Hello,

We equip assembly halls for makers of heavy machines. We need about 30 driverless flat vehicles a year, each carrying a 12,000 kg machine on its fixture between stations. They follow the 50 mm magnetic tape already on the floor, at 15 m/min, ahead, back and sideways, and must spin inside a 4.5 m circle.

Our fixture fixes the top side:
- The deck is 840 mm wide. The fixture bears along its edges, or on four 70 mm square feet, 684 x 2,673 mm apart, the front pair 210 mm behind the front edge. The load's centre strays by up to 50 mm.
- Machine parts hang into two pockets on the centreline, 545 mm wide and 340 mm deep. One is 920 mm long and starts 605 mm behind the front edge; the other is 455 mm long and starts at 2,380 mm. Coolant must drain from the long one.
- The front edge has two recesses, 232 wide, 150 long and 70 mm deep, starting 178 mm off the centreline. The rear 53 mm of each is only 50 mm deep.
- From 3,055 mm back, the top lies 85 mm lower.

Over everything, please stay within 4 m long, 1.5 m wide and 500 mm high, and under 3.5 t so that the hall crane can lift it. Laden, nothing may come closer than 10 mm to the floor. A fitter with tools, 150 kg, must be able to stand along either side.

The halls are dry but dusty, with floors flat within 3 mm and slopes up to 3 %. One charge should last an eight-hour shift of driving, and a vehicle with a dead battery must be towable. ISO 3691-4 applies.

This is a middle-priced product: cost counts, but a blocked aisle costs us more. The builder is a plate-welding and machining shop. Its laser table is 3 m long, and it won't pay for casting patterns or moulds at this volume.

Regards

## Design

**Room left by two pockets**

I allow 3,000 kg for the vehicle, so the laden mass is 15,000 kg, or 147 kN. A 3 % slope then takes 0.03 x 147 = 4.4 kN.

The pockets take the middle of the body. Three spaces remain between the girders: 580 mm at the nose, 805 mm between the pockets and 540 mm at the tail. Running gear goes into the outer two, and battery and switchgear into the middle one.

A fixed pair of driven wheels cannot travel sideways. Mecanum wheels can, but four of them would put 37 kN each on narrow rollers. I choose two swivelling modules, each with two driven wheels 360 mm apart. Running those wheels at different speeds steers the module, so it needs no steering motor. It turns 120 degrees each way. The module's plates are 516 mm long, which leaves 12 mm at each end of the tail bay.

**Sharing the load**

Four drive wheels alone would carry 3,750 kg each, and the 250 x 100 polyurethane tyre is rated for 2,500. So castors must help.

Rigid castors would take all of the added load. The modules would keep their empty 24 kN, which grips with 17 kN at a friction of 0.7. Sixteen castor tyres would get (147 - 24) / 16 = 7.7 kN, or 780 kg, against a rating of 620. So I spring both. Laden, a module carries 39 kN and a castor 17. That is about 2,000 kg on a drive tyre and 435 on a castor tyre, and grip rises to 0.7 x 78 = 55 kN.

Each module carries the frame on four coil springs of 650 N/mm. They give (39 - 12) / 2.6 = 10.4 mm under the payload; with the tyres, the frame sinks by about 12. A hard stop comes at 18.

The drive wheel is as large as the height allows. With the axle rocked by its 3 degrees, the tyre's upper edge reaches 262 mm, and the floating plate above lies at 267. A 260 mm wheel would hit it.

The castors sit under the side ledges, where the swivel leaves 174 mm. A 200 mm wheel does not fit. One of 150 does, and after rising 20 it still has 4 mm with its spindle level. Each castor has four narrow wheels that turn at their own speeds, on a spindle that rocks 2 degrees so that both pairs bear. There is no height for a coil spring, so a bell crank squeezes seven disc springs in a horizontal stack: 17 kN x 97 / 48 = 34 kN laden.

**Force at the wheels**

A 2.4 N m servo motor drives through 70:1 planetary gears and a 2:1 spur pair. That gives 2.4 x 140 x 0.9 = 300 N m at the wheel, and 600 at peak. Four wheels push with 9.6 kN, or 19.2 at peak. The reducer sees 150 and 300 N m, against ratings of 160 and 320.

The hard case is reversing uphill, when all the laden castors swing round. I estimate 17.4 kN for that, slope and rolling drag included. It is close, and it goes on the test list.

The motors' holding brakes give 3 x 140 / 0.125 = 3.4 kN a wheel, 13.4 in all, against 4.4 on the slope.

The stub axle is 42CrMo4. Under the worst upright wheel load I expect, its 40 mm journal bends at the inner bearing: 23 kN x 36 mm / 6,280 mm³ = 132 MPa. The king post and rocker are C45, turned and milled. The rocker's pin runs in two 35 x 30 bushes at 39,000 / (2 x 35 x 30) = 19 MPa.

**A frame with holes in it**

At 30 a year I weld the frame from laser-cut S235. Cast nodes would need patterns. Two girders, 25 mm thick and 385 high, stand under the deck's edges, where the fixture bears. They are 3,380 mm long, so they are spliced at the first cross wall. Lugs and tabs place walls and ribs for welding.

With the payload spread between the modules, the moment is 118 kN x 2.82 m / 8 = 42 kN m. At the cable window this gives about 42 MPa in the girders alone.

The tail is worse, since castor bay and low step leave only 115 mm of girder. There, 19.5 kN x 305 mm + 34 kN x 105 mm = 9.5 kN m, over 110 cm³, gives 86 MPa without the step plate's help.

Welding moves the six mounts, so they are measured afterwards and packed with 2 to 8 shims of 1 mm, to within 0.5 of one plane. At the nose, where the deck is higher, two steel beams fill the gap, so both modules are alike, apart from the side on which they are plugged in.

Covers and hatch lie at or below the deck's face and carry nothing. The long pocket's floor has an 8 mm drain.

**Stopping, current and cables**

Four laser scanners, four stop buttons and contact edges on all four sides feed a two-channel safety relay. The rubber edges have 33 mm of hollow. From 6 m/min I expect the vehicle to stop in 12 mm; from full speed it needs about 43. So the scanners must slow it first, and muting them must slow it too.

A 48 V, 300 Ah battery holds 14.4 kWh. Rolling drag of about 2.1 kN at 0.25 m/s is 0.5 kW, so roughly 0.95 kW with losses and controls. Four fifths of the charge lasts some 12 hours.

For towing, an outside 24 V pack opens the brakes, but only while a hold-to-run key is pressed.

Cables run beside the pockets to three plugs on each module. From there they lie on the floating plate in a loose loop, which takes up the swivel, and enter the hollow king post.

**Building and servicing**

The frame is welded upside down, painted and measured. Bumpers and side fittings follow. Modules and castors are built on the bench and bolted in from below. Battery and wired tray come down through the hatch, and the modules are plugged in through small deck covers. The price of this is that a module comes out only with the vehicle raised.

**Against the brief**

- Payload 12,000 kg: met at the shared load. With the load on the feet and 50 mm off centre, on a 3 mm uneven floor, I estimate 2,340 kg on the worst drive tyre and 585 on the worst castor tyre. Both are 6 % under their ratings; to be tested. At the end of a castor's travel its disc springs carry about 51 kN, past the 48 kN they give at three quarters of their stroke, so full bumps must stay rare. How often they come, and the springs' life under them, have to be worked out before release.
- Four feet: met, even if the fixture rocks on two of them. With the load 50 mm to one side, the worst foot carries 33.7 kN, and the 20 mm deck bends at about 153 MPa beside the girder. If the fixture rocks on two feet, that doubles and passes yield. Those are the figures for the deck alone. A second 20 mm plate, 90 x 100 mm, is therefore welded under it at each foot, to the girder and to the wall that stands 33 or 40 mm from the foot's middle. At the front, that wall takes about 70 % of the doubled load, and both plates bend at 0.7 x 67.4 kN x 40 mm / 14,500 mm³ = 130 MPa, against a yield of 225. The rear feet come to about the same.
- Deck, short pocket, drain and recesses: met, to the given sizes. Over the first 200 mm, two corner caps widen the deck by 80 mm a side, at the same height. Whether the fixture clears them is still to be asked of the buyer; if not, they must be cut back.
- Low tail: met. Depending on the shims, two of the rear module's bolts would stand out of it by up to 4 mm. Once the shims are picked, they are cut to 25 mm for the head plate, 15 for the step and the height of the shims, so they end flush.
- Long pocket: met. Lying on its walls, two cover plates with their screw heads would narrow it to about 535 mm, over 300 mm of its length. They are 4.75 mm high together, so they lie in seats milled 5 mm deep into the 25 mm walls.
- Speed: met; 3,000 rpm gives 16.8 m/min. Sideways travel: met.
- Turning circle: met, 3.84 m over the bumpers.
- Tape guidance: sensors at both ends of each module; to be tested.
- Length and width: met, 3,612 x 1,332 mm. The plugged-in pendant's lead hangs about 75 mm further out on one side.
- Height: met, 444 mm over the pads, or 480 with the pendant lying on the deck. The pendant has no holder, so it must come off before a fixture is set down.
- Mass: 3,000 kg, met by design; to be weighed. Four M20 lifting threads take 7.4 kN each if they share. A stiff frame can hang on two, and with slings at 45 degrees each then takes 14.7 / 0.707 = 20.8 kN, so four swivelling lifting points, rated 2,500 kg in every direction, are to come with the vehicle; the model has only their threads yet.
- Floor clearance: met on a plane floor, missed at a sharp change of slope. Laden, about 19 mm remain under the drive wheels' gear cases and 23 under the frame, with some 14 at the nose on the hard stop. But where level floor breaks into a 3 % slope, the frame's middle loses 0.03 x 2,820 / 4 = 21 mm and keeps only 2. At the slope's foot, the nose loses 0.03 x 406 = 12 mm. The buyer must say how gently the slopes begin and end; if they are sharp, the underside must rise by at least 8 mm.
- Slope: met for driving and holding; the castor reversal is to be tested.
- Fitter: met. Lamps 118 mm deep would need hoods and front corner guards that leave only 42 to 50 mm of the ledge free. With lamps of 72 mm, both are 80 mm deep, and so are the corner caps above the guards. That leaves 180 - 80 = 100 mm for a foot but throws the lamps' line further out: to clear the ledge's edge, it falls about 390 mm outside the bumper instead of 195. A 100 x 250 mm foot bends the 3 mm tread plate at about 63 MPa.
- Dust: four filter fans feed the battery bay. The bushes of rockers and castor arms have no seals, so their wear is to be tested.
- Eight-hour shift: to be tested.
- Towing: missed as it stands. The brakes can be opened, but that leaves the modules free to swivel, and the frame has no towing eye. Each end needs one behind the bumper's face, tied to the girders, for 17.4 kN plus the drag of the back-driven gears, and each module needs a way to turn it toward the pull and lock it there. The gears' drag, the eyes and the lock have still to be worked out.
- ISO 3691-4: missed as it stands. The scanners are specified only as obstacle scanners. They must be safety laser scanners to IEC 61496-3, performance level d, which may need larger guards; the scanner and the room for it have still to be worked out. The rest is to be assessed on the first vehicle.
- Builder's limits: met; no plate is longer than 3 m, and there are no patterns or moulds. The bumpers' rubber and aluminium rails need extrusion dies, unless stock profiles fit; that must be settled with the suppliers, and any dies with the builder.
- Cost: not costed.

The model that follows doesn't have the towing parts or the safety scanners yet. Both hold up its release, and so do the clearance on slopes and the life of the castors' disc springs.

design.py (build123d, millimetres) builds the pieces and their assembly, and ends with product, the parts list, where each made piece names the folder of its shop programs. Its other words: bodies: what moves as one, the first standing still; joins: how the copies of a body hold; joints: a tree, each at 0 in the pose drawn; stops: copies that meet at the end of a range; loops: pins that close a linkage; couples: gears, screws, belts and cables; rolls: how it runs on the floor; springs: their two ends; cables: drawn only; order: each copy with the way it comes from, and how far; show: about six seconds of the product at work; along: threaded on before the wire is fixed; carries: the load of its use; yearly: how many are made in a year; spec: the ratings, loads, sizes and flows of such a product; drives: what moves each axis; tools: tool points with their payload. Part 1 of 5:

FILE: design.py
"""Heavy-load flat guided vehicle, 12 t: x across, y along with the nose at -y, z up from the floor."""

import functools
import itertools
import math

from build123d import *


# ---- Body
LENGTH, WIDTH, HEIGHT, CLEARANCE = 3400, 1200, 440, 35
END, SIDE = LENGTH / 2, WIDTH / 2
THICK, HEAVY, MEDIUM, SKIRT = 25, 20, 15, 10  # plate thicknesses
DECK_HALF, DECK_END = 420, 1355
UNDER_DECK = HEIGHT - HEAVY
INSIDE, INNER_END = DECK_HALF - THICK, END - SKIRT
STEP_Z = 355
UNDER_STEP = STEP_Z - MEDIUM
LEDGE_Z, CORNER_R = 240, 50
UNDER_LEDGE = LEDGE_Z - MEDIUM
CORNER_CUT = 110  # the skirt is cut off at two corners for the scanners
CORNER_LEG = 460  # length of the bent skirt at the other two
CHAMFER_W = (CORNER_CUT - SKIRT) * math.sqrt(2)
WELL_HALF, WELL_FLOOR = 272.5, 100
BIG_WELL, SMALL_WELL = (-1095, -175), (680, 1135)
DRAIN_D, DRAIN_AT = 8, (-225, -500)
DUCT_IN, BEARERS_Y = WELL_HALF + THICK, (-865, -635, -405, 907)
BAY = (BIG_WELL[1] + THICK, SMALL_WELL[0] - THICK)
BAY_FLOOR = CLEARANCE + THICK
CROSS_WALLS = [(BIG_WELL[0] - MEDIUM, BIG_WELL[0]), (BIG_WELL[1], BAY[0]), (BAY[1], SMALL_WELL[0]), (SMALL_WELL[1], SMALL_WELL[1] + MEDIUM)]
LUG_Z, RIB_TAB, RIB_SLOT, SLOT_PLAY = CLEARANCE + 30, (150, 190), 18, 0.2  # lugs and tabs that place the plates for welding
RECESS_X, RECESS_BACK, RECESS_Z, RECESS_STEP, RECESS_STEP_R = (178, 410), -1550, 370, 53, 5
CAP_W, CAP_L, CAP_R = 90, 200, 40
CAP_BACK = CAP_L - END
DUCT_X, DUCT_Z, DUCT = 345, 330, (76, 140)  # cable way through the bay walls
SIDE_WAY_AT, SIDE_WAY = (345, 160), (200, 90)  # cable way through the girders
RIB_WAY_AT, RIB_WAY = (505, 140), (110, 110)

# ---- Deck fittings
GAP, SEAT_PLAY = 1, 0.1  # round a flush cover, and round the seat that is welded into its window
COVER, COVER_T, COVER_PITCH, COVER_WINDOW = 126, 5, 108, 86
FRONT_COVERS, REAR_COVERS = [(-240, -1400), (240, -1400), (-240, -1215)], [(-180, 1245), (0, 1245)]
ROUND_COVER, ROUND_PCD, ROUND_WINDOW, JACK_HOLE = 240, 220, 190, 5
HATCH_HALF, HATCH_Y, HATCH_T, HATCH_SUNK, HATCH_EDGE, HATCH_RIM = 380, (BIG_WELL[1], 670), 3, 8, 15, 35
HATCH_MID, HATCH_L = sum(HATCH_Y) / 2, HATCH_Y[1] - HATCH_Y[0]
HATCH_RIB, HATCH_RIB_PITCH = (660, 30, 4), 200
HANDLE, HANDLE_CUP, HANDLE_SCREWS, HANDLE_PITCH = (135, 92), (100, 56), (118, 74), 636
PAD, PAD_T, PAD_PITCH, PAD_HOLE, PAD_X, PAD_Y, LIFT_THREAD = 70, 4, 50, 26, 342, (-1490, 1183), 20
FOOT_PLATE, FOOT_WALLS_Y, FOOT_HOLE = (90, 100), (RECESS_BACK + HEAVY, SMALL_WELL[1] + MEDIUM), (36.5, 30)  # under the deck at each pad: size, the walls it meets, its hole's place and size
BOLT_WELL, HANGER_X, HANGER_Y = 30, 90, (237, 277)
SPARE_D, SPARE_HOLES = 25, [(x, y) for x in (-378, -278) for y in (1265, 1300)]
TREADS = [(-1085, -530), (-530, 120), (565, 1215)]
TREAD_T, TREAD_EDGE, TREAD_RIM, TREAD_NOTCH, TREAD_NOTCH_Y = 3, 13, 28, (4, 40), -75
TREAD_X = (DECK_HALF, SIDE - SKIRT)
TREAD_MID, TREAD_W = sum(TREAD_X) / 2, TREAD_X[1] - TREAD_X[0]
STUD, STUD_H, STUD_PITCH = (20, 3), 1.2, 30  # the tread's raised bars
WELL_PLATE, WELL_PLATE_AT, WELL_PLATE_SUNK = (300, 115), (-340, 160), 5

# ---- Wall fittings: places are (along the wall, height)
SHEET, SHEET_R, THIN = 1.5, 1.5, 2
END_PLATE, END_PLATE_Z, END_PLATE_PITCH = (236, 128), 156, (220, 108)
STOP_X, STOP_PLATE, STOP_PLATE_Z, STOP_PITCH = 335, (95, 180), 255, (78, 160)
STOP_Z, STOP_HOLE, STOP_DEEP, STOP_SEAT, STOP_SEAT_T = 285, 60, 45, 76, 4
LAMP_Z, LAMP_D, LAMP_DEEP, SWITCH_DEEP, BUTTON_DEEP = 212, 55, 36, 40, 30
SCANNER_AT, CORNER_SCANNER_Z, CORNER_REACH = (222, 188), 92, 38
CORNER_SILL, CORNER_LIP, CORNER_SLIT, CORNER_FLOOR_Z = 42, 18, 33, 85
SCANNER_W, SCANNER_OUT, SCANNER_H, SCANNER_SILL, SCANNER_ROOF, SCANNER_LIP, SCANNER_EAR = 85, 75, 97, 62, 62, 12, 16
ROOF_SLOPE, SCANNER_DISPLAY = 30, (36, 20, 1)  # the roof's lip leans back so far
SCANNER_SCREWS = [(u, v) for u in (-51, 51) for v in (12, 76)]
SCANNER_ROWS, SCANNER_SIDE_OUT, SCANNER_LEAD = (38, 20), (22, 58), (0, 22)  # of its side holes, the ends use the upper row and the corners the lower
ANTENNA_AT, ANTENNA_GAP, ANTENNA_OUT, ANTENNA_BRACKET, ANTENNA_SCREWS = (143, 328), 14, 29, (46, 38, 54), (26, 26)
SPARE_PORT = (-139, 334)
HOOD_Y, HOOD_Z, HOOD_W, HOOD_H, HOOD_OUT, HOOD_BEVEL, HOOD_EAR, HOOD_WINDOW = (32, 1600), 253, 135, 90, 80, 22, 19, (88, 50)
HOOD_SCREWS = [(s * (HOOD_W / 2 + 11), v) for s in (-1, 1) for v in (12, 66)]
GUARD_Y, GUARD_Z, GUARD_L, GUARD_OUT, GUARD_EAR = -1596, 245, 202, 80, 26
GUARD_H = RECESS_Z - GUARD_Z
GUARD_SCREWS = [(s * (GUARD_L / 2 - 17), v) for s in (-1, 1) for v in (20, 85)]
GUARD_WINDOW_H, GUARD_FRONT_WINDOW, GUARD_SIDE_WINDOW = 75, (24, 74), (6, 90)
LIGHT_Z, LIGHT_PITCH, LIGHT_D, CORNER_LIGHT_Y, FRONT_LIGHT_Y = 297, 60, 44, -1548, -1635
VENT_Y, VENT_Z, VENT_PLATE, VENT_PITCH, GRILLE, FAN, FAN_PITCH = (-885, 920), 305, (150, 124), (136, 106), 120, 80, 71.5
FAN_T, FAN_GUARD = 25, 5
NAME_AT, NAME_PLATE, NAME_PITCH = (-1347, 203), (474, 54), (450, 28)
PANEL_AT, PANEL, PANEL_RIM, BEZEL_T = (355, 161), (470, 138), 16, 8
PANEL_PITCH = (PANEL[0] - PANEL_RIM, PANEL[1] - 30)
SCREEN_U, SCREEN, SCREEN_CUT = -55, (128, 100), (119, 91)
SWITCHES = {"Key switch": (-195, 30), "Run lamp": (-157, 30), "Reset button": (-195, -30), "Fault lamp": (-157, -30)}
BUTTONS, SOCKET_AT = [(u, v) for u in (55, 100, 145) for v in (-32, 4)], (190, 16)
PENDANT_AT, PENDANT_TURN, PENDANT = (352, 820), 19, (52, 150, 40)
CHARGE_AT, ISOLATOR_AT, RELEASE_AT, RELEASE_D = (280, 160), (420, 160), (520, 160), 20  # on the left skirt

# ---- Cable ways
CORNER_WAY_Y, GIRDER_HOLE, WALL_HOLE, ANTENNA_HOLE = 1612, 14, 25, 10  # ways for single leads
DUCT_R, SIDE_WAY_R, TRIM_T, GLAND_GRIP, GLAND_LIP = 10, 30, 2, 0.75, (4, 3)
LOOM_Z, LOOM_WAY, LANES_Z, LANES_WAY = 380, (76, 30), 290, (76, 60)  # the glands' windows in the module walls
SERVO_LEAD, SENSOR_LEAD = 14, 8
LOOM = [(DUCT_X + 21, SERVO_LEAD), (DUCT_X, SENSOR_LEAD), (DUCT_X - 21, SERVO_LEAD)]  # place in the left duct and size of each cable to a module
STEP_WAY, STEP_WAY_Y = (320, 132), 1272  # in the rear step, for the module's sockets
LOW_LANE = 271
LANES = {"stop": (STOP_X, STOP_Z, 5), "lamp": (STOP_X, LOW_LANE, 4), "scanner": (320, LOW_LANE, 5), "edge": (352, LOW_LANE, 5),  # place, height and size of the other leads to each end
         "antenna": (320, 305, 3), "front light": (355, LIGHT_Z, 5), "side light": (368, LIGHT_Z, 5)}

# ---- Bumpers
BUMPER_Z, BUMPER_H, BUMPER_OUT, BUMPER_R, BUMPER_WALL, BUMPER_CAP = 62, 54, 66, 23, 5, 8
END_BUMPER, CARRIER_L, CARRIER, CARRIER_CAP = 1305, 1320, (50, 40, 4), 3
BUMPER_SEAM = 460  # two lengths of rubber meet on each side
RAIL_W, RAIL_T, RAIL_BACK, RAIL_WALL, RAIL_MOUTH, RAIL_PLAY = 44, 12, 4.5, 2.5, 24, 0.3  # a C channel
STRIP, STRIP_AT, STRIP_SHORT, BUMPER_WEB = (16, 6), 54, 36, 4  # the contact strip lies on a web just under the nose
SIDE_RAIL_SCREWS = [430 * (k - 3.5) for k in range(8)]
CARRIER_BOLTS, END_RAIL_SCREWS, END_LEAD, LEAD_HOLE = [250 * (k - 1.5) for k in range(4)], (-620, 620), 340, 9

# ---- Drive module: places are from its swivel axis, heights from the floor
# Modules and castors are sprung, so they share the load on an uneven floor. Drawn empty: the modules carry 12 kN each and the castors
# stand on their stops. 12 t sinks the frame by 12; a module then carries 39 kN and a castor 17. With the load on the pads and 50 off centre,
# and 3 of unevenness, the worst drive tyre carries 2340 kg and the worst castor tyre 585.
MODULE_Y = (-1400, 1420)
TRAVEL, DROOP, SWIVEL, ROCK = 18, 4, 120, 3
PLATE = 25
SHIM_T, SHIM_COUNT, HEAD_SHIM_W = 1, 5, 36  # a mount's pack as drawn: 2 to 8 leaves bring all six mounts within 0.5 of one plane after welding
SHIM_PACK = SHIM_COUNT * SHIM_T
LONGER_BOLT = 5 if SHIM_PACK > 5 else 0  # a mount on 6 to 8 leaves takes the next length of bolt
HEAD_TOP = UNDER_STEP - SHIM_PACK
HEAD_Z = HEAD_TOP - PLATE
HEAD_SIZE, HEAD_WINDOW, HEAD_BOLTS, HEAD_CLAMPS = (590, 516), 340, (270, 480), (490, 300)
BEAM_L, BEAM_Y = 310, (219, 289)
FLOAT_Z = HEAD_Z - TRAVEL - PLATE
FLOAT_RIM, FLOAT_R, FLOAT_HOLE, FLOAT_NOTCH, FLOAT_CLAMPS, FENCE = 58, 20, 180, 36, (400, 200), (310, 330, 20)
POTS, POT_D, POT_WALL, POT_FLOOR, POT_BASE, POT_WAY, POT_FACING, SLEEVE_SPIGOT = (500, 400), 100, 5, 170, 15, 92, (104, 1), (89.6, 3)
TIE_BOLT, TIE_PCD, CLAMP_T, CLAMP_R = 10, 120, 25, 18
SLEEVE_D, SLEEVE_L, ROD_D, ROD_COLLAR, ROD_TAPER, ROD_SPIGOT = 64, 110, 40, (50, 25), 15, (30, 4.5)
ROD_FIT, ROD_BOLT, ROD_SCREW, ROD_WASHER = ROD_D - 0.2, 16, 12, (14, 58, 6)
ROD_BUSH, PIN_BUSH = (40, 44, 30), (35, 39, 30)  # wrapped bushes: bore, outside, length
SPRING_WIRE, SPRING_D, SPRING_COILS, SPRING_FREE = 17, 86, 4, 144.2  # 650 N/mm; the ends are ground, to within 0.5 of the free length
SPRING_L = HEAD_Z - POT_FLOOR
SLEW = dict(bore=115, od=240, width=28, pitch=178, roller=11.2, inner=139, outer=217, tapped=True)  # bolted crossed roller bearing
RING_MODULE, RING_TEETH, RING_T, RING_SEAT, RING_BORE, RING_FACING = 1.5, 170, 10, 6, 196, (262, 3)
SENSOR_TEETH, SENSOR_PINION = 34, (8, 17)  # heights of its hub and of the whole
RING_Z = FLOAT_Z + RING_FACING[1] - RING_T
SLEW_Z = RING_Z + RING_SEAT - SLEW["width"]
POST_D, POST_FLATS, POST_FLANGE, POST_FLANGE_T, POST_PILOT, POST_FOOT = 90, 70, 166, 24, 6, 88
POST_BORE, POST_PORT, PORT_Z, BORE_FLOOR, FLATS_TOP = 56, 34, 186, 167, 168
POST_LEADS = [(-7, -14), (10, -10), (7, 14)]  # where the gland grips each cable of the loom
SERVO_PORT, SENSOR_PORT = (-6, PORT_Z - 5), (9, PORT_Z + 4)  # where they leave the post side by side: place across, height
SENSOR_T, SENSOR_SEAT, SENSOR_DOWEL = 10, 94, (70, 0)
SENSOR_Z = SLEW_Z - POST_FLANGE_T - SENSOR_T
ENCODER_R = RING_MODULE * (RING_TEETH + SENSOR_TEETH) / 2
ENCODER, ENCODER_PCD, ENCODER_SHAFT, ENCODER_PILOT = (50, 34), 38, 10, 20
DOG_R, DOG_BAR, DOG_HALF = 250, (15, 32), 5  # the swivel's stop blocks, outside the wheels' sweep: radius, flat bar, half the angle that each takes up
LIMIT_R, LIMIT_ANGLE, LIMIT_EARLY, LIMIT_L, LIMIT_GAP, LIMIT_SLOT = 180, 20, 8, 70, 2, (42, 25)
SOCKETS_X, SOCKETS_Y, SOCKETS_Z, SOCKETS_PITCH = -30, 150, LOOM_Z, 38  # the module's three sockets, on the side toward the vehicle's middle
SOCKETS_T, SOCKETS_FOOT, SOCKETS_RIM, SOCKETS_SCREWS = 3, 105, 20, (-100, -125)
SERVO_SHELL, SENSOR_SHELL = (25, 70), (16, 45)  # thread of the socket, length of the plug
WHEEL_D, WHEEL_W, TYRE_T, WHEEL_OUT = 250, 100, 20, 230
BAND_T, BAND_GAP, BAND_LIP = 4, 0.1, 2  # a tyre's steel ring, its room for retaining compound, and the drive rim's shoulder
CUP_PRESS, BALL_PRESS = 0.06, 0.02  # interference of bearing seats P7 and N7
PILOT_FIT, JOURNAL_FIT = 0.05, 0.02  # play of pilots, and of bearing rings that slide on
DOWEL, SIDE_DOWEL, FLANGE_DOWEL = (8, 24), (8, 40), (6, 16)  # ISO 2338
AXLE_Z = WHEEL_D / 2
BLOCK, SIDE_PLATE_T, SIDE_PLATE_H, BLOCK_SCREWS, BLOCK_DOWEL, DOWEL_SUNK = (132, 124, 80), 20, 122, (92, 48), 48, 14
SIDE_BOLT, SIDE_BOLT_SUNK = 12, 12.5
POCKET = (2 * (POST_D / 2 + BLOCK[2] / 2 * math.sin(math.radians(ROCK))) / math.cos(math.radians(ROCK)), POST_FLATS + 0.4)
POCKET_R = 11
PIN_D, PIN_GROOVE, KEEPER, KEEPER_PITCH = 35, 25, (70, 26, 6), 46
PIN_FIT = PIN_D - 0.03
TAIL_D, TAIL_L, AXLE_FLANGE, AXLE_SEAT, SEAL, JOURNAL = 50, 12, (128, 12), 62, (60, 80, 8), 40
PLATE_IN = BLOCK[0] / 2 + AXLE_FLANGE[1]
PLATE_OUT, TAIL_BORE = PLATE_IN + SIDE_PLATE_T, TAIL_L + 1
GEAR_MODULE, GEAR_TEETH, PINION_TEETH, GEAR_W, BACKLASH = 3, 64, 32, 21, 0.08
GEAR_SEAT, GEAR_PCD, GEAR_SUNK = 110, 138, 8.5
GEAR_X, MOTOR_Y = PLATE_OUT + 5, GEAR_MODULE * (GEAR_TEETH + PINION_TEETH) / 2
CASE_H, CASE_BACK, CASE_ROOM, CASE_FLATS, CASE_R, LID_T, LID_PCD = 27.5, 4, 2, (104.5, 61), 10, 3, 214
TAPER_T, CONE_W, CUP_X, CONE_SHIM = 19.75, 18, (164, 192), (40.2, 50, 1)  # bearing 30208, the hub's two shoulders, and the shim pack as drawn
HUB_D, HUB_NOSE, RIM_SEAT, RIM_WEB, RIM_BORE, RIM_PCD, V_RING = 160, 116, 210, 12, 182, 140, (6.5, 8)
HUB_CAP, HUB_CAP_PCD, HUB_CAP_T = 114, 98, 4
REDUCER_RATIO, REDUCER, REDUCER_L, REDUCER_FLANGE, REDUCER_PILOT, REDUCER_PCD = 70, 95, 92, (118, 7), 90, 109
OUTPUT_D, OUTPUT_L, OUTPUT_PCD = 63, 30, 50  # ISO 9409-1-50-7-M6
MOTOR, MOTOR_L, MOTOR_PILOT, MOTOR_PCD, MOTOR_SHAFT, MOTOR_TAIL = 80, 80, 70, 90, 19, 10
BRAKE_D, BRAKE_L, BRAKE_PCD, TACHO, TACHO_PITCH = 76, 32, 66, (30, 18), 40
TAPE_Y, TAPE, TAPE_T, TAPE_PITCH, TAPE_SCREW, TAPE_LEAD = 227, (160, 30, 25), 3, 108, (25, 96), 30
TAPE_BRACKET_W = 124
BOX, BOX_Y, BOX_PITCH = (80, 24, 25), 201, 60  # it gathers the module's sensors

# ---- Castor: places are from its swivel axis, with the wheels trailing toward +y
# Four narrow wheels roll each at its own speed, on a spindle that rocks so that they share the load. Laden, with 50 of trail and at 0.7 of friction,
# all the castors swing with 10.9 kN; up 3 % and with the rolling drag that is 17.4 of the drives' 19, on 54 of grip.
CASTOR_X, CASTOR_Y, CASTOR_BAY = 426, (-1400, 1410), 330
CASTOR_SEAT_Z, CASTOR_SEAT_IN, CASTOR_SEAT_R = UNDER_LEDGE - MEDIUM, 150, 100
CASTOR_FLANGE_Z = CASTOR_SEAT_Z - SHIM_PACK
CASTOR_PLATE, CASTOR_CROWN, CROWN_T, CASTOR_WINDOW, CASTOR_BOLTS = 270, 226, 14, 160, (220, 114)
RACE = dict(bore=90, od=210, width=25, pitch=147.5, roller=10, inner=112, outer=187, tapped=False)  # bolted crossed roller bearing
RACE_Z, DISC_D, DISC_T, DISC_PILOT = 182, 136, 8, 16
LEG_W, LEG_FRONT, LEG_WALL, LEG_BACK, LEG_HEEL, LEG_HOLLOW, LEG_SLOT_R, LEG_BOLTS = 104, -92, 9, -37, 20, (135, 100), 10.5, [(-30, -19), (30, -19)]
TRAIL, ROLLER_D, ROLLER_W, ROLLER_TYRE, ROLLER_GAP = 42, 150, 40, 15, 1.5
BALL, SPINDLE_L, SPINDLE_BOSS, SPINDLE_FLATS, SPINDLE_COLLAR = (30, 62, 16), 226, 52, 40, (38, 18.5)  # bearing 6206
PENDULUM, PENDULUM_PIN, PENDULUM_BUSH = 2, (20, 70), (20, 23, 15)  # degrees each way
PENDULUM_SCREW, PENDULUM_SCREW_IN, PENDULUM_GROOVE, PULLER = 6, 7, (18, 6.4), 8
ARM_PIVOT, ARM_SWING, ARM_T, ARM_BOSS, ARM_FRONT, ARM_BACK, ARM_PAD = (-48, 140), 11.8, 30, 24, -78, 78, (10, 45)
ARM_BUSH, ARM_SCREW, ARM_DIMPLE, THRUST_WASHER = (30, 34, 30), 8, (8.5, 1.5), (30.2, 42, 3)
STOP_PIN, STOP_PIN_WALL, STOP_PIN_CHAMFER, STOP_PIN_SLOT, STOP_PIN_AT, STOP_LEAN = (12, 80), 2.5, 2.2, 1.44, (-71, 48), 30
STACK, STACK_COUNT, STACK_FREE, STACK_L, STACK_Z = (51, 100, 6), 7, 57.4, 55, 92  # disc springs DIN 2093 A 100 in series
GUIDE_D, GUIDE_FLANGE, GUIDE_IN, GUIDE_WELL, GUIDE_TAPPED = 50, (60, 8), 8, (51, 22), 36
EYE_Y, EYE_D, EYE_NECK_R, EYE_FLATS, EYE_L, EYE_THREAD, EYE_PITCH = -51, 50, 20, 31, 63, 30, 1.5
EYE_BUSH, EYE_PIN_L, EYE_POCKET, EYE_POCKET_R = (25, 28, 20), 35.5, (58, 21, 53), 7.5  # the pocket in the arm's front: length, width, depth
RIBS_Y = [y + s * (CASTOR_BAY + MEDIUM) / 2 for y in CASTOR_Y for s in (-1, 1)] + [-530, 100, 615]

# ---- Battery bay
BATTERY, BATTERY_Y, STRAP_PITCH, STRAP_W, STRAP_T, FOOT, FOOT_SCREW = (600, 440, 280), 95, 280, 50, 3, 40, 325
STRAP_PAD, STRAP_PAD_PITCH, STRAP_GAP, BATTERY_PLAY = (60, 50), 520, 7, 5
TRAY_Y, TRAY_L, TRAY_Z, TRAY_T, TRAY_PITCH = 483, 296, 200, 4, 220
READER_AT, READER, READER_PITCH = (0, 483), (80, 80, 40), 100
BOARD, BOARD_AT, BOARD_PITCH, BOARD_T, STANDOFF = (170, 110), (200, -80), (160, 100), 1.6, 10
UNITS = {  # on the tray: size, the way its two fixing ears point, places
    "Servo drive": ((50, 150, 100), (0, 1), [(u, 55) for u in (-265, -205, -145, -85)]),
    "Shunt regulator": ((44, 150, 80), (0, 1), [(-25, 55)]),
    "Converter": ((70, 130, 45), (0, 1), [(50, 65)]),
    "Controller": ((160, 100, 45), (1, 0), [(195, 92)]),
    "Contactor": ((60, 70, 75), (1, 0), [(-250, -95)]),
    "Charge contactor": ((60, 70, 75), (0, 1), [(-30, -95)]),
    "Main fuse": ((100, 36, 45), (1, 0), [(-135, -120)]),
    "Control fuse": ((50, 16, 30), (1, 0), [(-250, -47)]),
    "Bus bar": ((100, 30, 30), (1, 0), [(-135, -70)]),
    "Horn": ((56, 56, 45), (1, 0), [(195, 8)])}
EAR, DIN_AT, DIN_L, DIN_PITCH = 14, (60, -85), 100, 84
RELAYS = {  # on the rail: size, place
    "Release fuse": ((8, 75, 60), -43), "Release relay": ((16, 80, 85), -30.5), "Safety relay": ((45, 100, 110), 0.5), "Brake relay": ((22.5, 100, 110), 34.75)}
PLUG_PITCH, PLUG_ROW, PLUG_H = 15, 42, 11
PLUG_ROWS = (["Light 2", "Light 4", "Light 6", "Light 8", "Light 1", "Light 3", "Light 5", "Light 7", "Safety relay", "Supply"],
             ["Horn", "Lamp 1", "Lamp 4", "Lamp 2", "Lamp 3", "Fan 2", "Fan 4", "Fan 1", "Fan 3", "Controller"])
PLUGS = {name: ((k - 4.5) * PLUG_PITCH, s * PLUG_ROW) for s, row in zip((1, -1), PLUG_ROWS) for k, name in enumerate(row)}  # on the relay board

# Metric screws: pitch, clearance hole (ISO 273), cap head (ISO 4762), key
PITCH = {3: 0.5, 4: 0.7, 5: 0.8, 6: 1, 8: 1.25, 10: 1.5, 12: 1.75, 16: 2, 20: 2.5}
CLEAR = {3: 3.4, 4: 4.5, 5: 5.5, 6: 6.6, 8: 9, 10: 11, 12: 13.5, 16: 17.5}
HEAD = {3: 5.5, 4: 7, 5: 8.5, 6: 10, 8: 13, 10: 16, 12: 18, 16: 24}
KEY = {3: 2.5, 4: 3, 5: 4, 6: 5, 8: 6, 10: 8, 12: 10, 16: 14}
COUNTERSINK = 2.24  # head of ISO 10642 over its thread
LEAD_IN = 0.8
UP = (Align.CENTER, Align.CENTER, Align.MIN)
CUT = Mode.SUBTRACT


# ======== Sketch and feature helpers


def grid(pitch, at=(0, 0)):
    """The four corners of a rectangular or square pattern."""
    u, v = pitch if isinstance(pitch, tuple) else (pitch, pitch)
    return [(at[0] + a * u / 2, at[1] + b * v / 2) for a in (-1, 1) for b in (-1, 1)]


def polar(r, angle, at=(0, 0)):
    return at[0] + r * math.cos(math.radians(angle)), at[1] + r * math.sin(math.radians(angle))


def ring(pcd, count, start=0, at=(0, 0)):
    return [polar(pcd / 2, start + 360 * k / count, at) for k in range(count)]


def moved(points, at):
    return [(u + at[0], v + at[1]) for u, v in points]


def field(u0, u1, v0, v1, mode=Mode.ADD):
    """A rectangle between four edges."""
    with Locations(((u0 + u1) / 2, (v0 + v1) / 2)):
        Rectangle(abs(u1 - u0), abs(v1 - v0), mode=mode)


def windows(size, r, places):
    with Locations(*places):
        RectangleRounded(*(size if isinstance(size, tuple) else (size, size)), r, mode=CUT)


def holes(d, places):
    with Locations(*places):
        Circle(d / 2, mode=CUT)


def outline(*points, mode=Mode.ADD):
    """A polygon; a third number rounds that corner."""
    if sum(a[0] * b[1] - a[1] * b[0] for a, b in zip(points, points[1:] + points[:1])) < 0:
        points = points[::-1]
    face = Face(Wire.make_polygon([p[:2] for p in points]))
    for u, v, r in (p for p in points if len(p) == 3):
        face = face.fillet_2d(r, [face.vertices().sort_by_distance((u, v, 0))[0]])
    add(face, mode=mode)


def bar(d, z0, z1, places=((0, 0),), mode=Mode.ADD):
    """Upright round bars, or holes if they are cut."""
    with Locations(*[(u, v, min(z0, z1)) for u, v in places]):
        Cylinder(d / 2, abs(z1 - z0), align=UP, mode=mode)


def block(size, z0, z1, places=((0, 0),), mode=Mode.ADD):
    with Locations(*[(u, v, min(z0, z1)) for u, v in places]):
        Box(size[0], size[1], abs(z1 - z0), align=UP, mode=mode)


def drill(d, depth, at, along, point=True):
    """A hole from a point along a direction; a blind one ends in the drill's cone."""
    with Locations(Plane(at, z_dir=along).location):
        Cylinder(d / 2, depth, align=UP, mode=CUT)
        if point:
            with Locations((0, 0, depth)):
                Cone(d / 2, 0, d / 2 / math.tan(math.radians(59)), align=UP, mode=CUT)


def lead_in(d, at, along):
    """The chamfer at the mouth of a bore."""
    with Locations(Plane(at, z_dir=along).location):
        Cone(d / 2 + LEAD_IN, d / 2, LEAD_IN, align=UP, mode=CUT)


def tapped(m, depth, at, along):
    """A blind thread, with the tap drill's hole three pitches deeper."""
    drill(m, depth, at, along, point=False)
    drill(round(m - PITCH[m], 1), depth + 3 * PITCH[m], at, along)


def countersunk(m, z, places):
    with Locations(*[(u, v, z) for u, v in places]):
        CounterSinkHole(CLEAR[m] / 2, COUNTERSINK * m / 2, counter_sink_angle=90)


def turned(*profile, mode=Mode.ADD):
    """Revolves (diameter, z) points about Z; a third number chamfers that corner."""
    points = []
    for k, (d, z, *chamfer_size) in enumerate(profile):
        here = Vector(d / 2, z)
        ends = [Vector(p[0] / 2, p[1]) for p in (profile[k - 1], profile[(k + 1) % len(profile)])]
        points += [here + (end - here).normalized() * chamfer_size[0] for end in ends] if chamfer_size else [here]
    with BuildSketch(Plane.XZ) as section:
        outline(*[(p.X, p.Y) for p in points])
    revolve(section.sketch, Axis.Z, mode=mode)


def folded(plane, path, span, t=SHEET, r=SHEET_R):
    """A bent strip: path is one face of the sheet, and the metal lies to its left. It spans two heights over the plane."""
    path = [Vector(p) for p in path]
    left = [Vector(-(b - a).Y, (b - a).X).normalized() for a, b in zip(path, path[1:])]
    near, far = [(path[0].X, path[0].Y)], [tuple(path[0] + left[0] * t)[:2]]
    for p, a, b in zip(path[1:], left, left[1:]):
        q, turns_left = p + (a + b) * (t / (1 + a.dot(b))), a.cross(b).Z > 0
        near.append((p.X, p.Y, r + t * turns_left))
        far.append((q.X, q.Y, r + t * (not turns_left)))
    with BuildSketch(plane.offset(span[0])) as section:
        outline(*near, tuple(path[-1])[:2], tuple(path[-1] + left[-1] * t)[:2], *far[::-1])
    extrude(section.sketch, span[1] - span[0], dir=plane.z_dir)


def teeth(module, count, start=0):
    """The face of an involute spur gear of 20 degrees, with a gap at the start angle."""
    pitch, alpha = module * count / 2, math.radians(20)
    base, root, tip = pitch * math.cos(alpha), pitch - 1.25 * module, pitch + module
    involute = lambda r: math.tan(a := math.acos(min(base / r, 1))) - a
    half = lambda r: math.degrees((math.pi / 2 - BACKLASH) / count + involute(pitch) - involute(r))
    radii, edges = (root, pitch - 0.6 * module, pitch, pitch + 0.5 * module, tip), []
    for k in range(count):
        middle = start + (k + 0.5) * 360 / count
        rise, fall = ([polar(r, middle + s * half(r)) for r in radii] for s in (-1, 1))
        edges += [Edge.make_spline(rise), Edge.make_three_point_arc(rise[-1], polar(tip, middle), fall[-1]), Edge.make_spline(fall[::-1])]
        edges.append(Edge.make_line(fall[0], polar(root, middle + 360 / count - half(root))))
    return Face(Wire(edges))


# ======== Hole patterns that two pieces share

COVER_SCREWS = grid(COVER_PITCH)
ROUND_SCREWS = ring(ROUND_PCD, 4)
HATCH_SCREWS = [(a * (HATCH_HALF - HATCH_EDGE), b * (HATCH_L / 2 - HATCH_EDGE)) for a in (-1, 0, 1) for b in (-1, 0, 1) if a or b]
HANDLES = [(0, s * HANDLE_PITCH / 2) for s in (-1, 1)]
HANGER_BOLTS = [(s * HANGER_X, y) for s in (-1, 1) for y in HANGER_Y]
STOPS = [(s * STOP_X, STOP_PLATE_Z) for s in (-1, 1)]
LIGHT_SCREWS = [(0, s * LIGHT_PITCH / 2) for s in (-1, 1)]
WELL_PLATE_SCREWS = grid((WELL_PLATE[0] - 18, WELL_PLATE[1] - 18))
ANTENNA_HOLES = [(s * ANTENNA_SCREWS[0] / 2, ANTENNA_SCREWS[1]) for s in (-1, 1)]
STRAP_SCREWS = grid((2 * FOOT_SCREW, STRAP_PITCH), (0, BATTERY_Y))
TRAY_SCREWS = grid((2 * FOOT_SCREW, TRAY_PITCH), (0, TRAY_Y))
READER_SCREWS = [(s * READER_PITCH / 2, 0) for s in (-1, 1)]
CHARGE_SCREWS, ISOLATOR_SCREWS, RELEASE_SCREWS = grid((84, 50)), grid(52), ring(38, 2, 90)


def slots(spans, z0, z1):
    """Room for the lugs or tabs of plates that stand across this one."""
    for u0, u1 in spans:
        field(u0 - SLOT_PLAY, u1 + SLOT_PLAY, z0 - SLOT_PLAY, z1 + SLOT_PLAY, CUT)


def tread_screws(span):
    return [(TREAD_MID + a * (TREAD_W / 2 - TREAD_EDGE), sum(span) / 2 + b * ((span[1] - span[0]) / 2 - TREAD_EDGE)) for a in (-1, 1) for b in (-1, 0, 1)]


# ======== Welded frame: each plate lies flat, drawn in the vehicle's own figures


def deck_openings(covers, pad_y):
    windows(COVER + 2 * GAP, 5, covers)
    for x in (-PAD_X, PAD_X):
        holes(LIFT_THREAD, [(x, pad_y)])  # for an M20 swivelling lifting point, 2500 kg in every direction
        holes(5, grid(PAD_PITCH, (x, pad_y)))


def make_front_deck():
    half = [(RECESS_X[0], -END), (RECESS_X[0], RECESS_BACK), (RECESS_X[1], RECESS_BACK), (RECESS_X[1], CAP_BACK), (DECK_HALF, CAP_BACK),
            (DECK_HALF, BIG_WELL[1]), (WELL_HALF, BIG_WELL[1]), (WELL_HALF, BIG_WELL[0])]
    with BuildPart() as deck:
        with BuildSketch():
            outline(*half, *[(-x, y) for x, y in half[::-1]])
            deck_openings(FRONT_COVERS, PAD_Y[0])
            holes(ROUND_COVER + 2 * GAP, [(0, MODULE_Y[0])])
            holes(BOLT_WELL, [(x, MODULE_Y[0] + s * y) for x, y in HANGER_BOLTS for s in (-1, 1)])
        extrude(amount=HEAVY)
    return deck.part


def make_rear_deck():
    with BuildPart() as deck:
        with BuildSketch():
            field(-DECK_HALF, DECK_HALF, BIG_WELL[1], DECK_END)
            field(-HATCH_HALF - GAP, HATCH_HALF + GAP, HATCH_Y[0], HATCH_Y[1] + GAP, CUT)
            field(-WELL_HALF, WELL_HALF, *SMALL_WELL, CUT)
            deck_openings(REAR_COVERS, PAD_Y[1])
            holes(SPARE_D, SPARE_HOLES)
        extrude(amount=HEAVY)
    return deck.part


def make_rear_step():
    """The low step; it runs on under the deck and carries the rear module."""
    with BuildPart() as step:
        with BuildSketch():
            field(-DECK_HALF, DECK_HALF, DECK_END, INNER_END)
            field(-INSIDE, INSIDE, SMALL_WELL[1] + MEDIUM, DECK_END)
            holes(16, grid(HEAD_BOLTS, (0, MODULE_Y[1])))
            windows(STEP_WAY, 20, [(0, STEP_WAY_Y)])
        extrude(amount=MEDIUM)
    return step.part


def make_riser():
    with BuildPart() as riser:
        Box(2 * INSIDE, UNDER_DECK - STEP_Z, MEDIUM, align=UP)
    return riser.part


def light_holes(places):
    for y in places:
        holes(5, moved(LIGHT_SCREWS, (y, LIGHT_Z)))
        holes(GIRDER_HOLE, [(y, LIGHT_Z)])


def girder_cuts(span, castor_y):
    """The castor's bay, and the slots for cross walls and ribs."""
    field(castor_y - CASTOR_BAY / 2, castor_y + CASTOR_BAY / 2, 0, UNDER_LEDGE, CUT)
    slots([wall for wall in CROSS_WALLS if span[0] < sum(wall) / 2 < span[1]], 0, LUG_Z)
    slots([(y - RIB_SLOT / 2, y + RIB_SLOT / 2) for y in RIBS_Y if span[0] < y < span[1]], *RIB_TAB)


def make_front_girder():
    # The girder is spliced beside the first cross wall, since the laser's table is 3000 long
    with BuildPart() as girder:
        with BuildSketch():
            field(-INNER_END, BIG_WELL[0], CLEARANCE, UNDER_DECK)
            field(-END, CAP_BACK, RECESS_Z - HEAVY, HEIGHT, CUT)
            girder_cuts((-INNER_END, BIG_WELL[0]), CASTOR_Y[0])
            light_holes((CORNER_LIGHT_Y, FRONT_LIGHT_Y))
            holes(CLEAR[5], moved(GUARD_SCREWS, (GUARD_Y, GUARD_Z)))
            holes(GIRDER_HOLE, [(-CORNER_WAY_Y, CORNER_SCANNER_Z + SCANNER_LEAD[1])])
        extrude(amount=THICK)
    return girder.part


def make_main_girder():
    with BuildPart() as girder:
        with BuildSketch():
            field(BIG_WELL[0], INNER_END, CLEARANCE, UNDER_DECK)
            field(DECK_END, END, UNDER_STEP, HEIGHT, CUT)
            girder_cuts((BIG_WELL[0], INNER_END), CASTOR_Y[1])
            light_holes(HOOD_Y)
            windows(SIDE_WAY, SIDE_WAY_R, [SIDE_WAY_AT])
            for y in HOOD_Y:
                holes(5, moved(HOOD_SCREWS, (y, HOOD_Z)))
            for y in VENT_Y:
                windows(FAN + 6, 5, [(y, VENT_Z)])
                holes(4, grid(VENT_PITCH, (y, VENT_Z)))
            holes(GIRDER_HOLE, [(CORNER_WAY_Y, CORNER_SCANNER_Z + SCANNER_LEAD[1])])
        extrude(amount=THICK)
    return girder.part


def cross_wall(t, ways):
    """Its lugs drop into the girders, and those of the well walls into it."""
    with BuildPart() as wall:
        with BuildSketch():
            field(-INSIDE, INSIDE, CLEARANCE, UNDER_DECK)
            field(-DECK_HALF, DECK_HALF, CLEARANCE, LUG_Z)
            slots([(-DUCT_IN, -WELL_HALF), (WELL_HALF, DUCT_IN)], 0, LUG_Z)
            for size, z, hands in ways:
                windows(size, DUCT_R, [(s * DUCT_X, z) for s in hands])
        extrude(amount=t)
    return wall.part


def make_module_wall():
    return cross_wall(MEDIUM, [(LOOM_WAY, LOOM_Z, [-1]), (LANES_WAY, LANES_Z, [-1, 1])])


def make_bay_wall():
    return cross_wall(THICK, [(DUCT, DUCT_Z, [-1, 1])])


def long_well_wall(seat_from):
    """Its cover's seat is milled into the face toward the well, so that plate and screw heads lie below it."""
    with BuildPart() as wall:
        with BuildSketch():
            field(*BIG_WELL, CLEARANCE, UNDER_DECK)
            field(CROSS_WALLS[0][0], CROSS_WALLS[1][1], CLEARANCE, LUG_Z)
            windows((WELL_PLATE[0] - 50, WELL_PLATE[1] - 40), 10, [WELL_PLATE_AT])
            holes(5, moved(WELL_PLATE_SCREWS, WELL_PLATE_AT))
        extrude(amount=THICK)
        with BuildSketch(Plane.XY.offset(seat_from)):
            with Locations(WELL_PLATE_AT):
                RectangleRounded(WELL_PLATE[0] + 2 * GAP, WELL_PLATE[1] + 2 * GAP, 5)
        extrude(amount=WELL_PLATE_SUNK, mode=CUT)
    return wall.part


def make_right_long_well_wall():
    return long_well_wall(0)


def make_left_long_well_wall():
    return long_well_wall(THICK - WELL_PLATE_SUNK)


def make_short_well_wall():
    with BuildPart() as wall:
        with BuildSketch():
            field(*SMALL_WELL, CLEARANCE, UNDER_DECK)
            field(CROSS_WALLS[2][0], CROSS_WALLS[3][1], CLEARANCE, LUG_Z)
        extrude(amount=THICK)
    return wall.part


def floor_plate(width, span, drain=None):
    with BuildPart() as floor:
        with BuildSketch():
            field(-width / 2, width / 2, *span)
            if drain:
                holes(DRAIN_D, [drain])
        extrude(amount=THICK)
    return floor.part


def make_long_well_floor():
    return floor_plate(2 * WELL_HALF, BIG_WELL, DRAIN_AT)


def make_short_well_floor():
    return floor_plate(2 * WELL_HALF, SMALL_WELL)


def make_long_duct_floor():
    return floor_plate(INSIDE - DUCT_IN, BIG_WELL)  # closes girder and well wall to a box


def make_short_duct_floor():
    return floor_plate(INSIDE - DUCT_IN, SMALL_WELL)


def make_well_bearer():
    with BuildPart() as bearer:
        Box(2 * WELL_HALF, WELL_FLOOR - THICK - CLEARANCE, THICK)
    return bearer.part


def make_battery_stop():
    with BuildPart() as stop:
        Box(BATTERY[0] - 200, MEDIUM, MEDIUM, align=UP)
    return stop.part


def make_bay_floor():
    with BuildPart() as floor:
        with BuildSketch():
            field(-INSIDE, INSIDE, *BAY)
            holes(8, STRAP_SCREWS + TRAY_SCREWS)
            windows(READER[0] + 4, 4, [READER_AT])
            holes(5, moved(READER_SCREWS, READER_AT))
        extrude(amount=THICK)
    return floor.part


def end_wall_holes():
    """What the nose and the tail have alike, seen from outside."""
    for u, v in STOPS:
        holes(STOP_HOLE, [(u, STOP_Z)])
        holes(40, [(u, LAMP_Z)])
        holes(5, grid(STOP_PITCH, (u, v)))
    holes(5, moved(SCANNER_SCREWS, SCANNER_AT) + grid(END_PLATE_PITCH, (0, END_PLATE_Z)))
    holes(WALL_HOLE, moved([SCANNER_LEAD], SCANNER_AT))
    windows((END_PLATE[0] - 50, END_PLATE[1] - 44), 10, [(0, END_PLATE_Z)])
    holes(6, [(u, BUMPER_Z) for u in CARRIER_BOLTS])
    holes(LEAD_HOLE, [(END_LEAD, BUMPER_Z)])


def make_front_wall():
    with BuildPart() as wall:
        with BuildSketch():
            field(-DECK_HALF, DECK_HALF, CLEARANCE, RECESS_Z)
            field(-RECESS_X[0], RECESS_X[0], CLEARANCE, UNDER_DECK)
            field(CORNER_CUT - SIDE, 0, CLEARANCE, UNDER_LEDGE)
            end_wall_holes()
            holes(4, [(ANTENNA_AT[0] + u, ANTENNA_AT[1] + s * (ANTENNA_GAP / 2 + v)) for u, v in ANTENNA_HOLES for s in (-1, 1)])
            holes(ANTENNA_HOLE, [ANTENNA_AT])
            holes(16, [SPARE_PORT])
        extrude(amount=SKIRT)
    return wall.part


def make_rear_wall():
    with BuildPart() as wall:
        with BuildSketch():
            field(-DECK_HALF, DECK_HALF, CLEARANCE, STEP_Z)
            field(CORNER_CUT - SIDE, 0, CLEARANCE, UNDER_LEDGE)
            end_wall_holes()
        extrude(amount=SKIRT)
    return wall.part


def make_stop_seat():
    with BuildPart() as seat:
        with BuildSketch():
            RectangleRounded(STOP_SEAT, STOP_SEAT, 10)
            holes(22.3, [(0, 0)])  # IEC 60947-5-1, D22
        extrude(amount=STOP_SEAT_T)
    return seat.part


def skirt(span, screws):
    """A side skirt; it rises flush with the ledge beside the tread plates."""
    field(*span, CLEARANCE, UNDER_LEDGE)
    for y0, y1 in TREADS:
        field(y0, y1, CLEARANCE, LEDGE_Z)
    holes(6, [(y, BUMPER_Z) for y in SIDE_RAIL_SCREWS if span[0] < y < span[1]])
    holes(LEAD_HOLE, [(0, BUMPER_Z)])
    holes(4, [p for p in screws if span[0] < p[0] < span[1]])


def make_right_skirt():
    with BuildPart() as plate:
        with BuildSketch():
            skirt((CORNER_LEG - END, END - CORNER_CUT), grid(NAME_PITCH, NAME_AT))
            windows((PANEL[0] - 2 * PANEL_RIM, PANEL[1] - 2 * PANEL_RIM), 5, [PANEL_AT])
            holes(5, grid(PANEL_PITCH, PANEL_AT))
        extrude(amount=SKIRT)
    return plate.part


def make_left_skirt():
    with BuildPart() as plate:
        with BuildSketch():
            skirt((CORNER_CUT - END, END - CORNER_LEG), grid(NAME_PITCH, (-NAME_AT[0], NAME_AT[1])))
            windows((62, 42), 4, [CHARGE_AT])
            holes(50, [ISOLATOR_AT])
            holes(RELEASE_D + 0.5, [RELEASE_AT])
            holes(5, moved(CHARGE_SCREWS, CHARGE_AT) + moved(ISOLATOR_SCREWS, ISOLATOR_AT) + moved(RELEASE_SCREWS, RELEASE_AT))
        extrude(amount=SKIRT)
    return plate.part


def make_round_skirt():
    """The front right corner of the skirt, and turned round, the rear left."""
    with BuildPart() as plate:
        folded(Plane.XY, [(DECK_HALF, -END), (SIDE, -END), (SIDE, CORNER_LEG - END)], (CLEARANCE, UNDER_LEDGE), SKIRT, CORNER_R - SKIRT)
        for y, z in grid(NAME_PITCH, NAME_AT)[:2]:
            drill(4, SKIRT, (SIDE, y, z), (-1, 0, 0), point=False)
        drill(6, SKIRT, (SIDE, SIDE_RAIL_SCREWS[0], BUMPER_Z), (-1, 0, 0), point=False)
    return plate.part


def make_corner_wall():
    with BuildPart() as wall:
        with BuildSketch():
            field(-CHAMFER_W / 2, CHAMFER_W / 2, CLEARANCE, UNDER_LEDGE)
            holes(5, moved(SCANNER_SCREWS, (0, CORNER_SCANNER_Z)))
            holes(WALL_HOLE, moved([SCANNER_LEAD], (0, CORNER_SCANNER_Z)))
        extrude(amount=SKIRT)
    return wall.part


def make_corner_floor():
    """It fills the cut-off corner under a scanner, and backs the bumpers' ends."""
    with BuildPart() as floor:
        with BuildSketch():
            outline((-CHAMFER_W / 2, 0), (CHAMFER_W / 2, 0), (0, CHAMFER_W / 2, CORNER_R))
        extrude(amount=HEAVY)
    return floor.part


def end_ledge(length):
    """From its inner corner at the vehicle's end; the other side takes it turned over."""
    with BuildPart() as ledge:
        with BuildSketch():
            outline((0, 0), (SIDE - DECK_HALF, 0, CORNER_R), (SIDE - DECK_HALF, length), (0, length))
        extrude(amount=MEDIUM / 2, both=True)
    return ledge.part


def make_front_ledge():
    return end_ledge(END + TREADS[0][0])


def make_rear_ledge():
    return end_ledge(END - TREADS[2][1])


def make_middle_ledge():
    with BuildPart() as ledge:
        Box(SIDE - DECK_HALF, TREADS[2][0] - TREADS[1][1], MEDIUM, align=UP)
    return ledge.part


def tread_seat(spans):
    with BuildPart() as seat:
        with BuildSketch():
            field(*TREAD_X, spans[0][0], spans[-1][1])
            for y0, y1 in spans:
                windows((TREAD_W - 2 * TREAD_RIM, y1 - y0 - 2 * TREAD_RIM), 15, [(TREAD_MID, (y0 + y1) / 2)])
                holes(5, tread_screws((y0, y1)))
        extrude(amount=MEDIUM - TREAD_T)
    return seat.part


def make_long_tread_seat():
    return tread_seat(TREADS[:2])


def make_short_tread_seat():
    return tread_seat(TREADS[2:])


def make_ledge_rib():
    with BuildPart() as rib:
        with BuildSketch():
            field(*TREAD_X, CLEARANCE + HEAVY, UNDER_LEDGE)
            field(INSIDE, DECK_HALF, *RIB_TAB)
            windows(RIB_WAY, 25, [RIB_WAY_AT])
        extrude(amount=MEDIUM / 2, both=True)
    return rib.part


def make_ledge_floor():
    with BuildPart() as floor:
        with BuildSketch():
            field(-TREAD_W / 2, TREAD_W / 2, CASTOR_Y[0] + CASTOR_BAY / 2, CASTOR_Y[1] - CASTOR_BAY / 2)
        extrude(amount=HEAVY)
    return floor.part


def make_castor_seat():
    out, half = TREAD_X[1] - CASTOR_X, CASTOR_BAY / 2
    with BuildPart() as seat:
        with BuildSketch():
            outline((-CASTOR_SEAT_IN, -half, CASTOR_SEAT_R), (out, -half), (out, half), (-CASTOR_SEAT_IN, half, CASTOR_SEAT_R))
            holes(CASTOR_CROWN + GAP, [(0, 0)])
            holes(10, grid(CASTOR_BOLTS))
        extrude(amount=MEDIUM)
    return seat.part


def make_corner_cap():
    with BuildPart() as cap:
        with BuildSketch():
            outline((0, -CAP_L / 2), (CAP_W, -CAP_L / 2, CAP_R), (CAP_W, CAP_L / 2, CAP_R), (0, CAP_L / 2))
        extrude(amount=HEIGHT - RECESS_Z)
    return cap.part


def make_recess_floor():
    with BuildPart() as floor:
        Box(DECK_HALF - RECESS_X[0] + HEAVY, CAP_BACK + INNER_END, HEAVY, align=UP)
    return floor.part


def make_recess_step():
    with BuildPart() as step:
        Box(RECESS_X[1] - RECESS_X[0], RECESS_STEP, HEAVY, align=UP)
        fillet(step.edges().group_by(Axis.Z)[-1].sort_by(Axis.Y)[0], RECESS_STEP_R)
    return step.part


def make_recess_back():
    with BuildPart() as wall:
        Box(RECESS_X[1] - RECESS_X[0] + HEAVY, UNDER_DECK - RECESS_Z, HEAVY, align=UP)
    return wall.part


def make_recess_side():
    with BuildPart() as wall:
        Box(RECESS_BACK + INNER_END, UNDER_DECK - RECESS_Z, HEAVY, align=UP)
    return wall.part


def make_cover_seat():
    with BuildPart() as seat:
        with BuildSketch():
            RectangleRounded(COVER + 2 * (GAP - SEAT_PLAY), COVER + 2 * (GAP - SEAT_PLAY), 5)
            windows(COVER_WINDOW, 12, [(0, 0)])
            holes(5, COVER_SCREWS)
        extrude(amount=HEAVY - COVER_T)
    return seat.part

def make_round_seat():
    with BuildPart() as seat:
        with BuildSketch():
            Circle(ROUND_COVER / 2 + GAP - SEAT_PLAY)
            holes(ROUND_WINDOW, [(0, 0)])
            holes(5, ROUND_SCREWS)
        extrude(amount=HEAVY - COVER_T)
    return seat.part


def make_hatch_seat():
    with BuildPart() as seat:
        with BuildSketch():
            field(SEAT_PLAY - HATCH_HALF - GAP, HATCH_HALF + GAP - SEAT_PLAY, -HATCH_L / 2, HATCH_L / 2 + GAP - SEAT_PLAY)
            windows((2 * (HATCH_HALF - HATCH_RIM), HATCH_L - 2 * HATCH_RIM), 10, [(0, 0)])
            holes(8, HATCH_SCREWS)
        extrude(amount=HEAVY - HATCH_SUNK)
    return seat.part


def make_hanger_seat():
    with BuildPart() as seat:
        with BuildSketch():
            field(-BEAM_L / 2 + 20, BEAM_L / 2 - 20, BEAM_Y[0] - 4, BEAM_Y[1] + 1)
            holes(CLEAR[12], HANGER_BOLTS)
        extrude(amount=HEAVY)
    return seat.part


def make_foot_plate():
    """It doubles the deck under a pad, in the corner of girder and wall; its hole clears the lifting point's screw. The left side takes it turned over."""
    (wide, long), (y, d) = FOOT_PLATE, FOOT_HOLE
    with BuildPart() as plate:
        with BuildSketch():
            field(-wide, 0, 0, long)
            holes(d, [(PAD_X - INSIDE, y)])
        extrude(amount=HEAVY / 2, both=True)
    return plate.part


# ======== Covers


def make_square_cover():
    with BuildPart() as cover:
        with BuildSketch():
            RectangleRounded(COVER, COVER, 4)
            holes(JACK_HOLE, ring(COVER_PITCH, 2, 90))
        extrude(amount=COVER_T)
        countersunk(5, COVER_T, COVER_SCREWS)
    return cover.part


def make_round_cover():
    with BuildPart() as cover:
        with BuildSketch():
            Circle(ROUND_COVER / 2)
            holes(JACK_HOLE, ring(ROUND_PCD, 2, 45))
        extrude(amount=COVER_T)
        countersunk(5, COVER_T, ROUND_SCREWS)
    return cover.part


def make_hatch():
    """It lies under the deck's face, so no load bears on it; with ribs and handles it weighs 17 kg."""
    with BuildPart() as hatch:
        with BuildSketch():
            RectangleRounded(2 * HATCH_HALF, HATCH_L, 4)
            windows((HANDLE_CUP[0] + 2, HANDLE_CUP[1] + 2), 3, HANDLES)
            holes(4, [p for at in HANDLES for p in grid(HANDLE_SCREWS, at)])
            holes(CLEAR[8], HATCH_SCREWS)
        extrude(amount=HATCH_T)
    return hatch.part


def make_hatch_rib():
    with BuildPart() as rib:
        Box(*HATCH_RIB)
    return rib.part


def make_pad():
    with BuildPart() as pad:
        with BuildSketch():
            RectangleRounded(PAD, PAD, 8)
            holes(PAD_HOLE, [(0, 0)])
        extrude(amount=PAD_T)
        countersunk(5, PAD_T, grid(PAD_PITCH))
    return pad.part


def tread_bars(span):
    """Place and angle of each raised bar: rows that lean left and right in turn."""
    rows = int((span[1] - span[0] - 60) // STUD_PITCH)
    return [((i - 1.5) * STUD_PITCH, (k - (rows - 1) / 2) * STUD_PITCH, 45 if (i + k) % 2 else -45) for i in range(4) for k in range(rows)]


def tread_plate(span, notched=False):
    with BuildPart() as one_bar:
        Box(STUD[0] + 2 * STUD_H, STUD[1] + 2 * STUD_H, STUD_H, align=UP)
        chamfer(one_bar.edges().group_by(Axis.Z)[-1], STUD_H - 0.01)
    with BuildPart() as plate:
        with BuildSketch():
            Rectangle(TREAD_W - 4 * GAP, span[1] - span[0] - 2 * GAP)
            holes(CLEAR[5], moved(tread_screws(span), (-TREAD_MID, -sum(span) / 2)))
            holes(CLEAR[5], ring(span[1] - span[0] - 2 * TREAD_EDGE, 2, 90))  # for a lifting hook
            if notched:
                with Locations((TREAD_W / 2 - 2 * GAP - TREAD_NOTCH[0] / 2, TREAD_NOTCH_Y)):
                    Rectangle(*TREAD_NOTCH, mode=CUT)
        extrude(amount=TREAD_T)
        for z, mode in ((TREAD_T, Mode.ADD), (0, CUT)):
            with Locations(*[Location((u, v, z), angle) for u, v, angle in tread_bars(span)]):
                add(one_bar.part, mode=mode)
    return plate.part


def make_short_tread():
    return tread_plate(TREADS[0])


def make_long_tread():
    return tread_plate(TREADS[1], notched=True)


def flat_cover(size, screws, m):
    with BuildPart() as cover:
        with BuildSketch():
            RectangleRounded(*size, 3)
            holes(CLEAR[m], screws)
        extrude(amount=THIN)
    return cover.part


def make_well_plate():
    return flat_cover(WELL_PLATE, WELL_PLATE_SCREWS, 5)


def make_end_plate():
    return flat_cover(END_PLATE, grid(END_PLATE_PITCH), 5)


def make_name_plate():
    return flat_cover(NAME_PLATE, grid(NAME_PITCH) + ring(NAME_PITCH[0], 2), 4)


def make_stop_plate():
    with BuildPart() as plate:
        with BuildSketch():
            RectangleRounded(*STOP_PLATE, 3)
            holes(CLEAR[5], grid(STOP_PITCH))
            holes(STOP_HOLE, [(0, STOP_Z - STOP_PLATE_Z)])
            holes(22.3, [(0, LAMP_Z - STOP_PLATE_Z)])  # IEC 60947-5-1, D22
        extrude(amount=THIN)
    return plate.part


def make_vent_plate():
    with BuildPart() as plate:
        with BuildSketch():
            RectangleRounded(*VENT_PLATE, 3)
            holes(CLEAR[4], grid(VENT_PITCH) + grid(FAN_PITCH))  # for an 80 mm fan
            holes(FAN - 4, [(0, 0)])
        extrude(amount=THIN)
    return plate.part


def make_control_panel():
    with BuildPart() as panel:
        with BuildSketch():
            RectangleRounded(*PANEL, 4)
            holes(CLEAR[5], grid(PANEL_PITCH))
            field(SCREEN_U - SCREEN_CUT[0] / 2, SCREEN_U + SCREEN_CUT[0] / 2, -SCREEN_CUT[1] / 2, SCREEN_CUT[1] / 2, CUT)
            holes(22.3, list(SWITCHES.values()))  # IEC 60947-5-1, D22
            holes(19.2, BUTTONS + [SOCKET_AT])
        extrude(amount=THIN)
    return panel.part


def make_bezel():
    with BuildPart() as bezel:
        with BuildSketch():
            RectangleRounded(*PANEL, 4)
            windows((PANEL[0] - 2 * PANEL_RIM, PANEL[1] - 2 * PANEL_RIM), 3, [(0, 0)])
            holes(CLEAR[5], grid(PANEL_PITCH))
        extrude(amount=BEZEL_T)
    return bezel.part


# ======== Guards: x along the wall, y up, z out of the wall

BEND = SHEET + SHEET_R
PLAN = Plane((0, 0, 0), (1, 0, 0), (0, -1, 0))  # (along, out), over depths below the origin
FLANK = Plane.YZ  # (up, out), over places along the wall
FACE = Plane.XY


def make_hood():
    w, top = HOOD_W / 2, HOOD_OUT - HOOD_BEVEL
    with BuildPart() as hood:
        folded(FACE, [(w, 0), (w, HOOD_H), (-w, HOOD_H), (-w, 0)], (BEND + SHEET, top - BEND))
        folded(FLANK, [(HOOD_H, BEND + SHEET), (HOOD_H, top), (HOOD_H - HOOD_BEVEL, HOOD_OUT), (0, HOOD_OUT)], (BEND - w, w - BEND))
        for s in (-1, 1):
            path = [(s * (w - SHEET), top - BEND), (s * (w - SHEET), 0), (s * (w + HOOD_EAR), 0)]
            folded(PLAN, path[::s], (BEND + SHEET - HOOD_H, 0))
            with BuildSketch(FLANK.offset(s * (w - SHEET / 2))):
                outline((0, top - BEND), (HOOD_H - BEND, top - BEND), (HOOD_H - BEND, top + BEND), (HOOD_H - HOOD_BEVEL, HOOD_OUT), (0, HOOD_OUT))
            extrude(amount=SHEET / 2, both=True)
        block((HOOD_WINDOW[0], 2 * HOOD_WINDOW[1]), HOOD_OUT - BEND, HOOD_OUT, mode=CUT)
        bar(CLEAR[5], 0, SHEET, HOOD_SCREWS, CUT)
    return hood.part
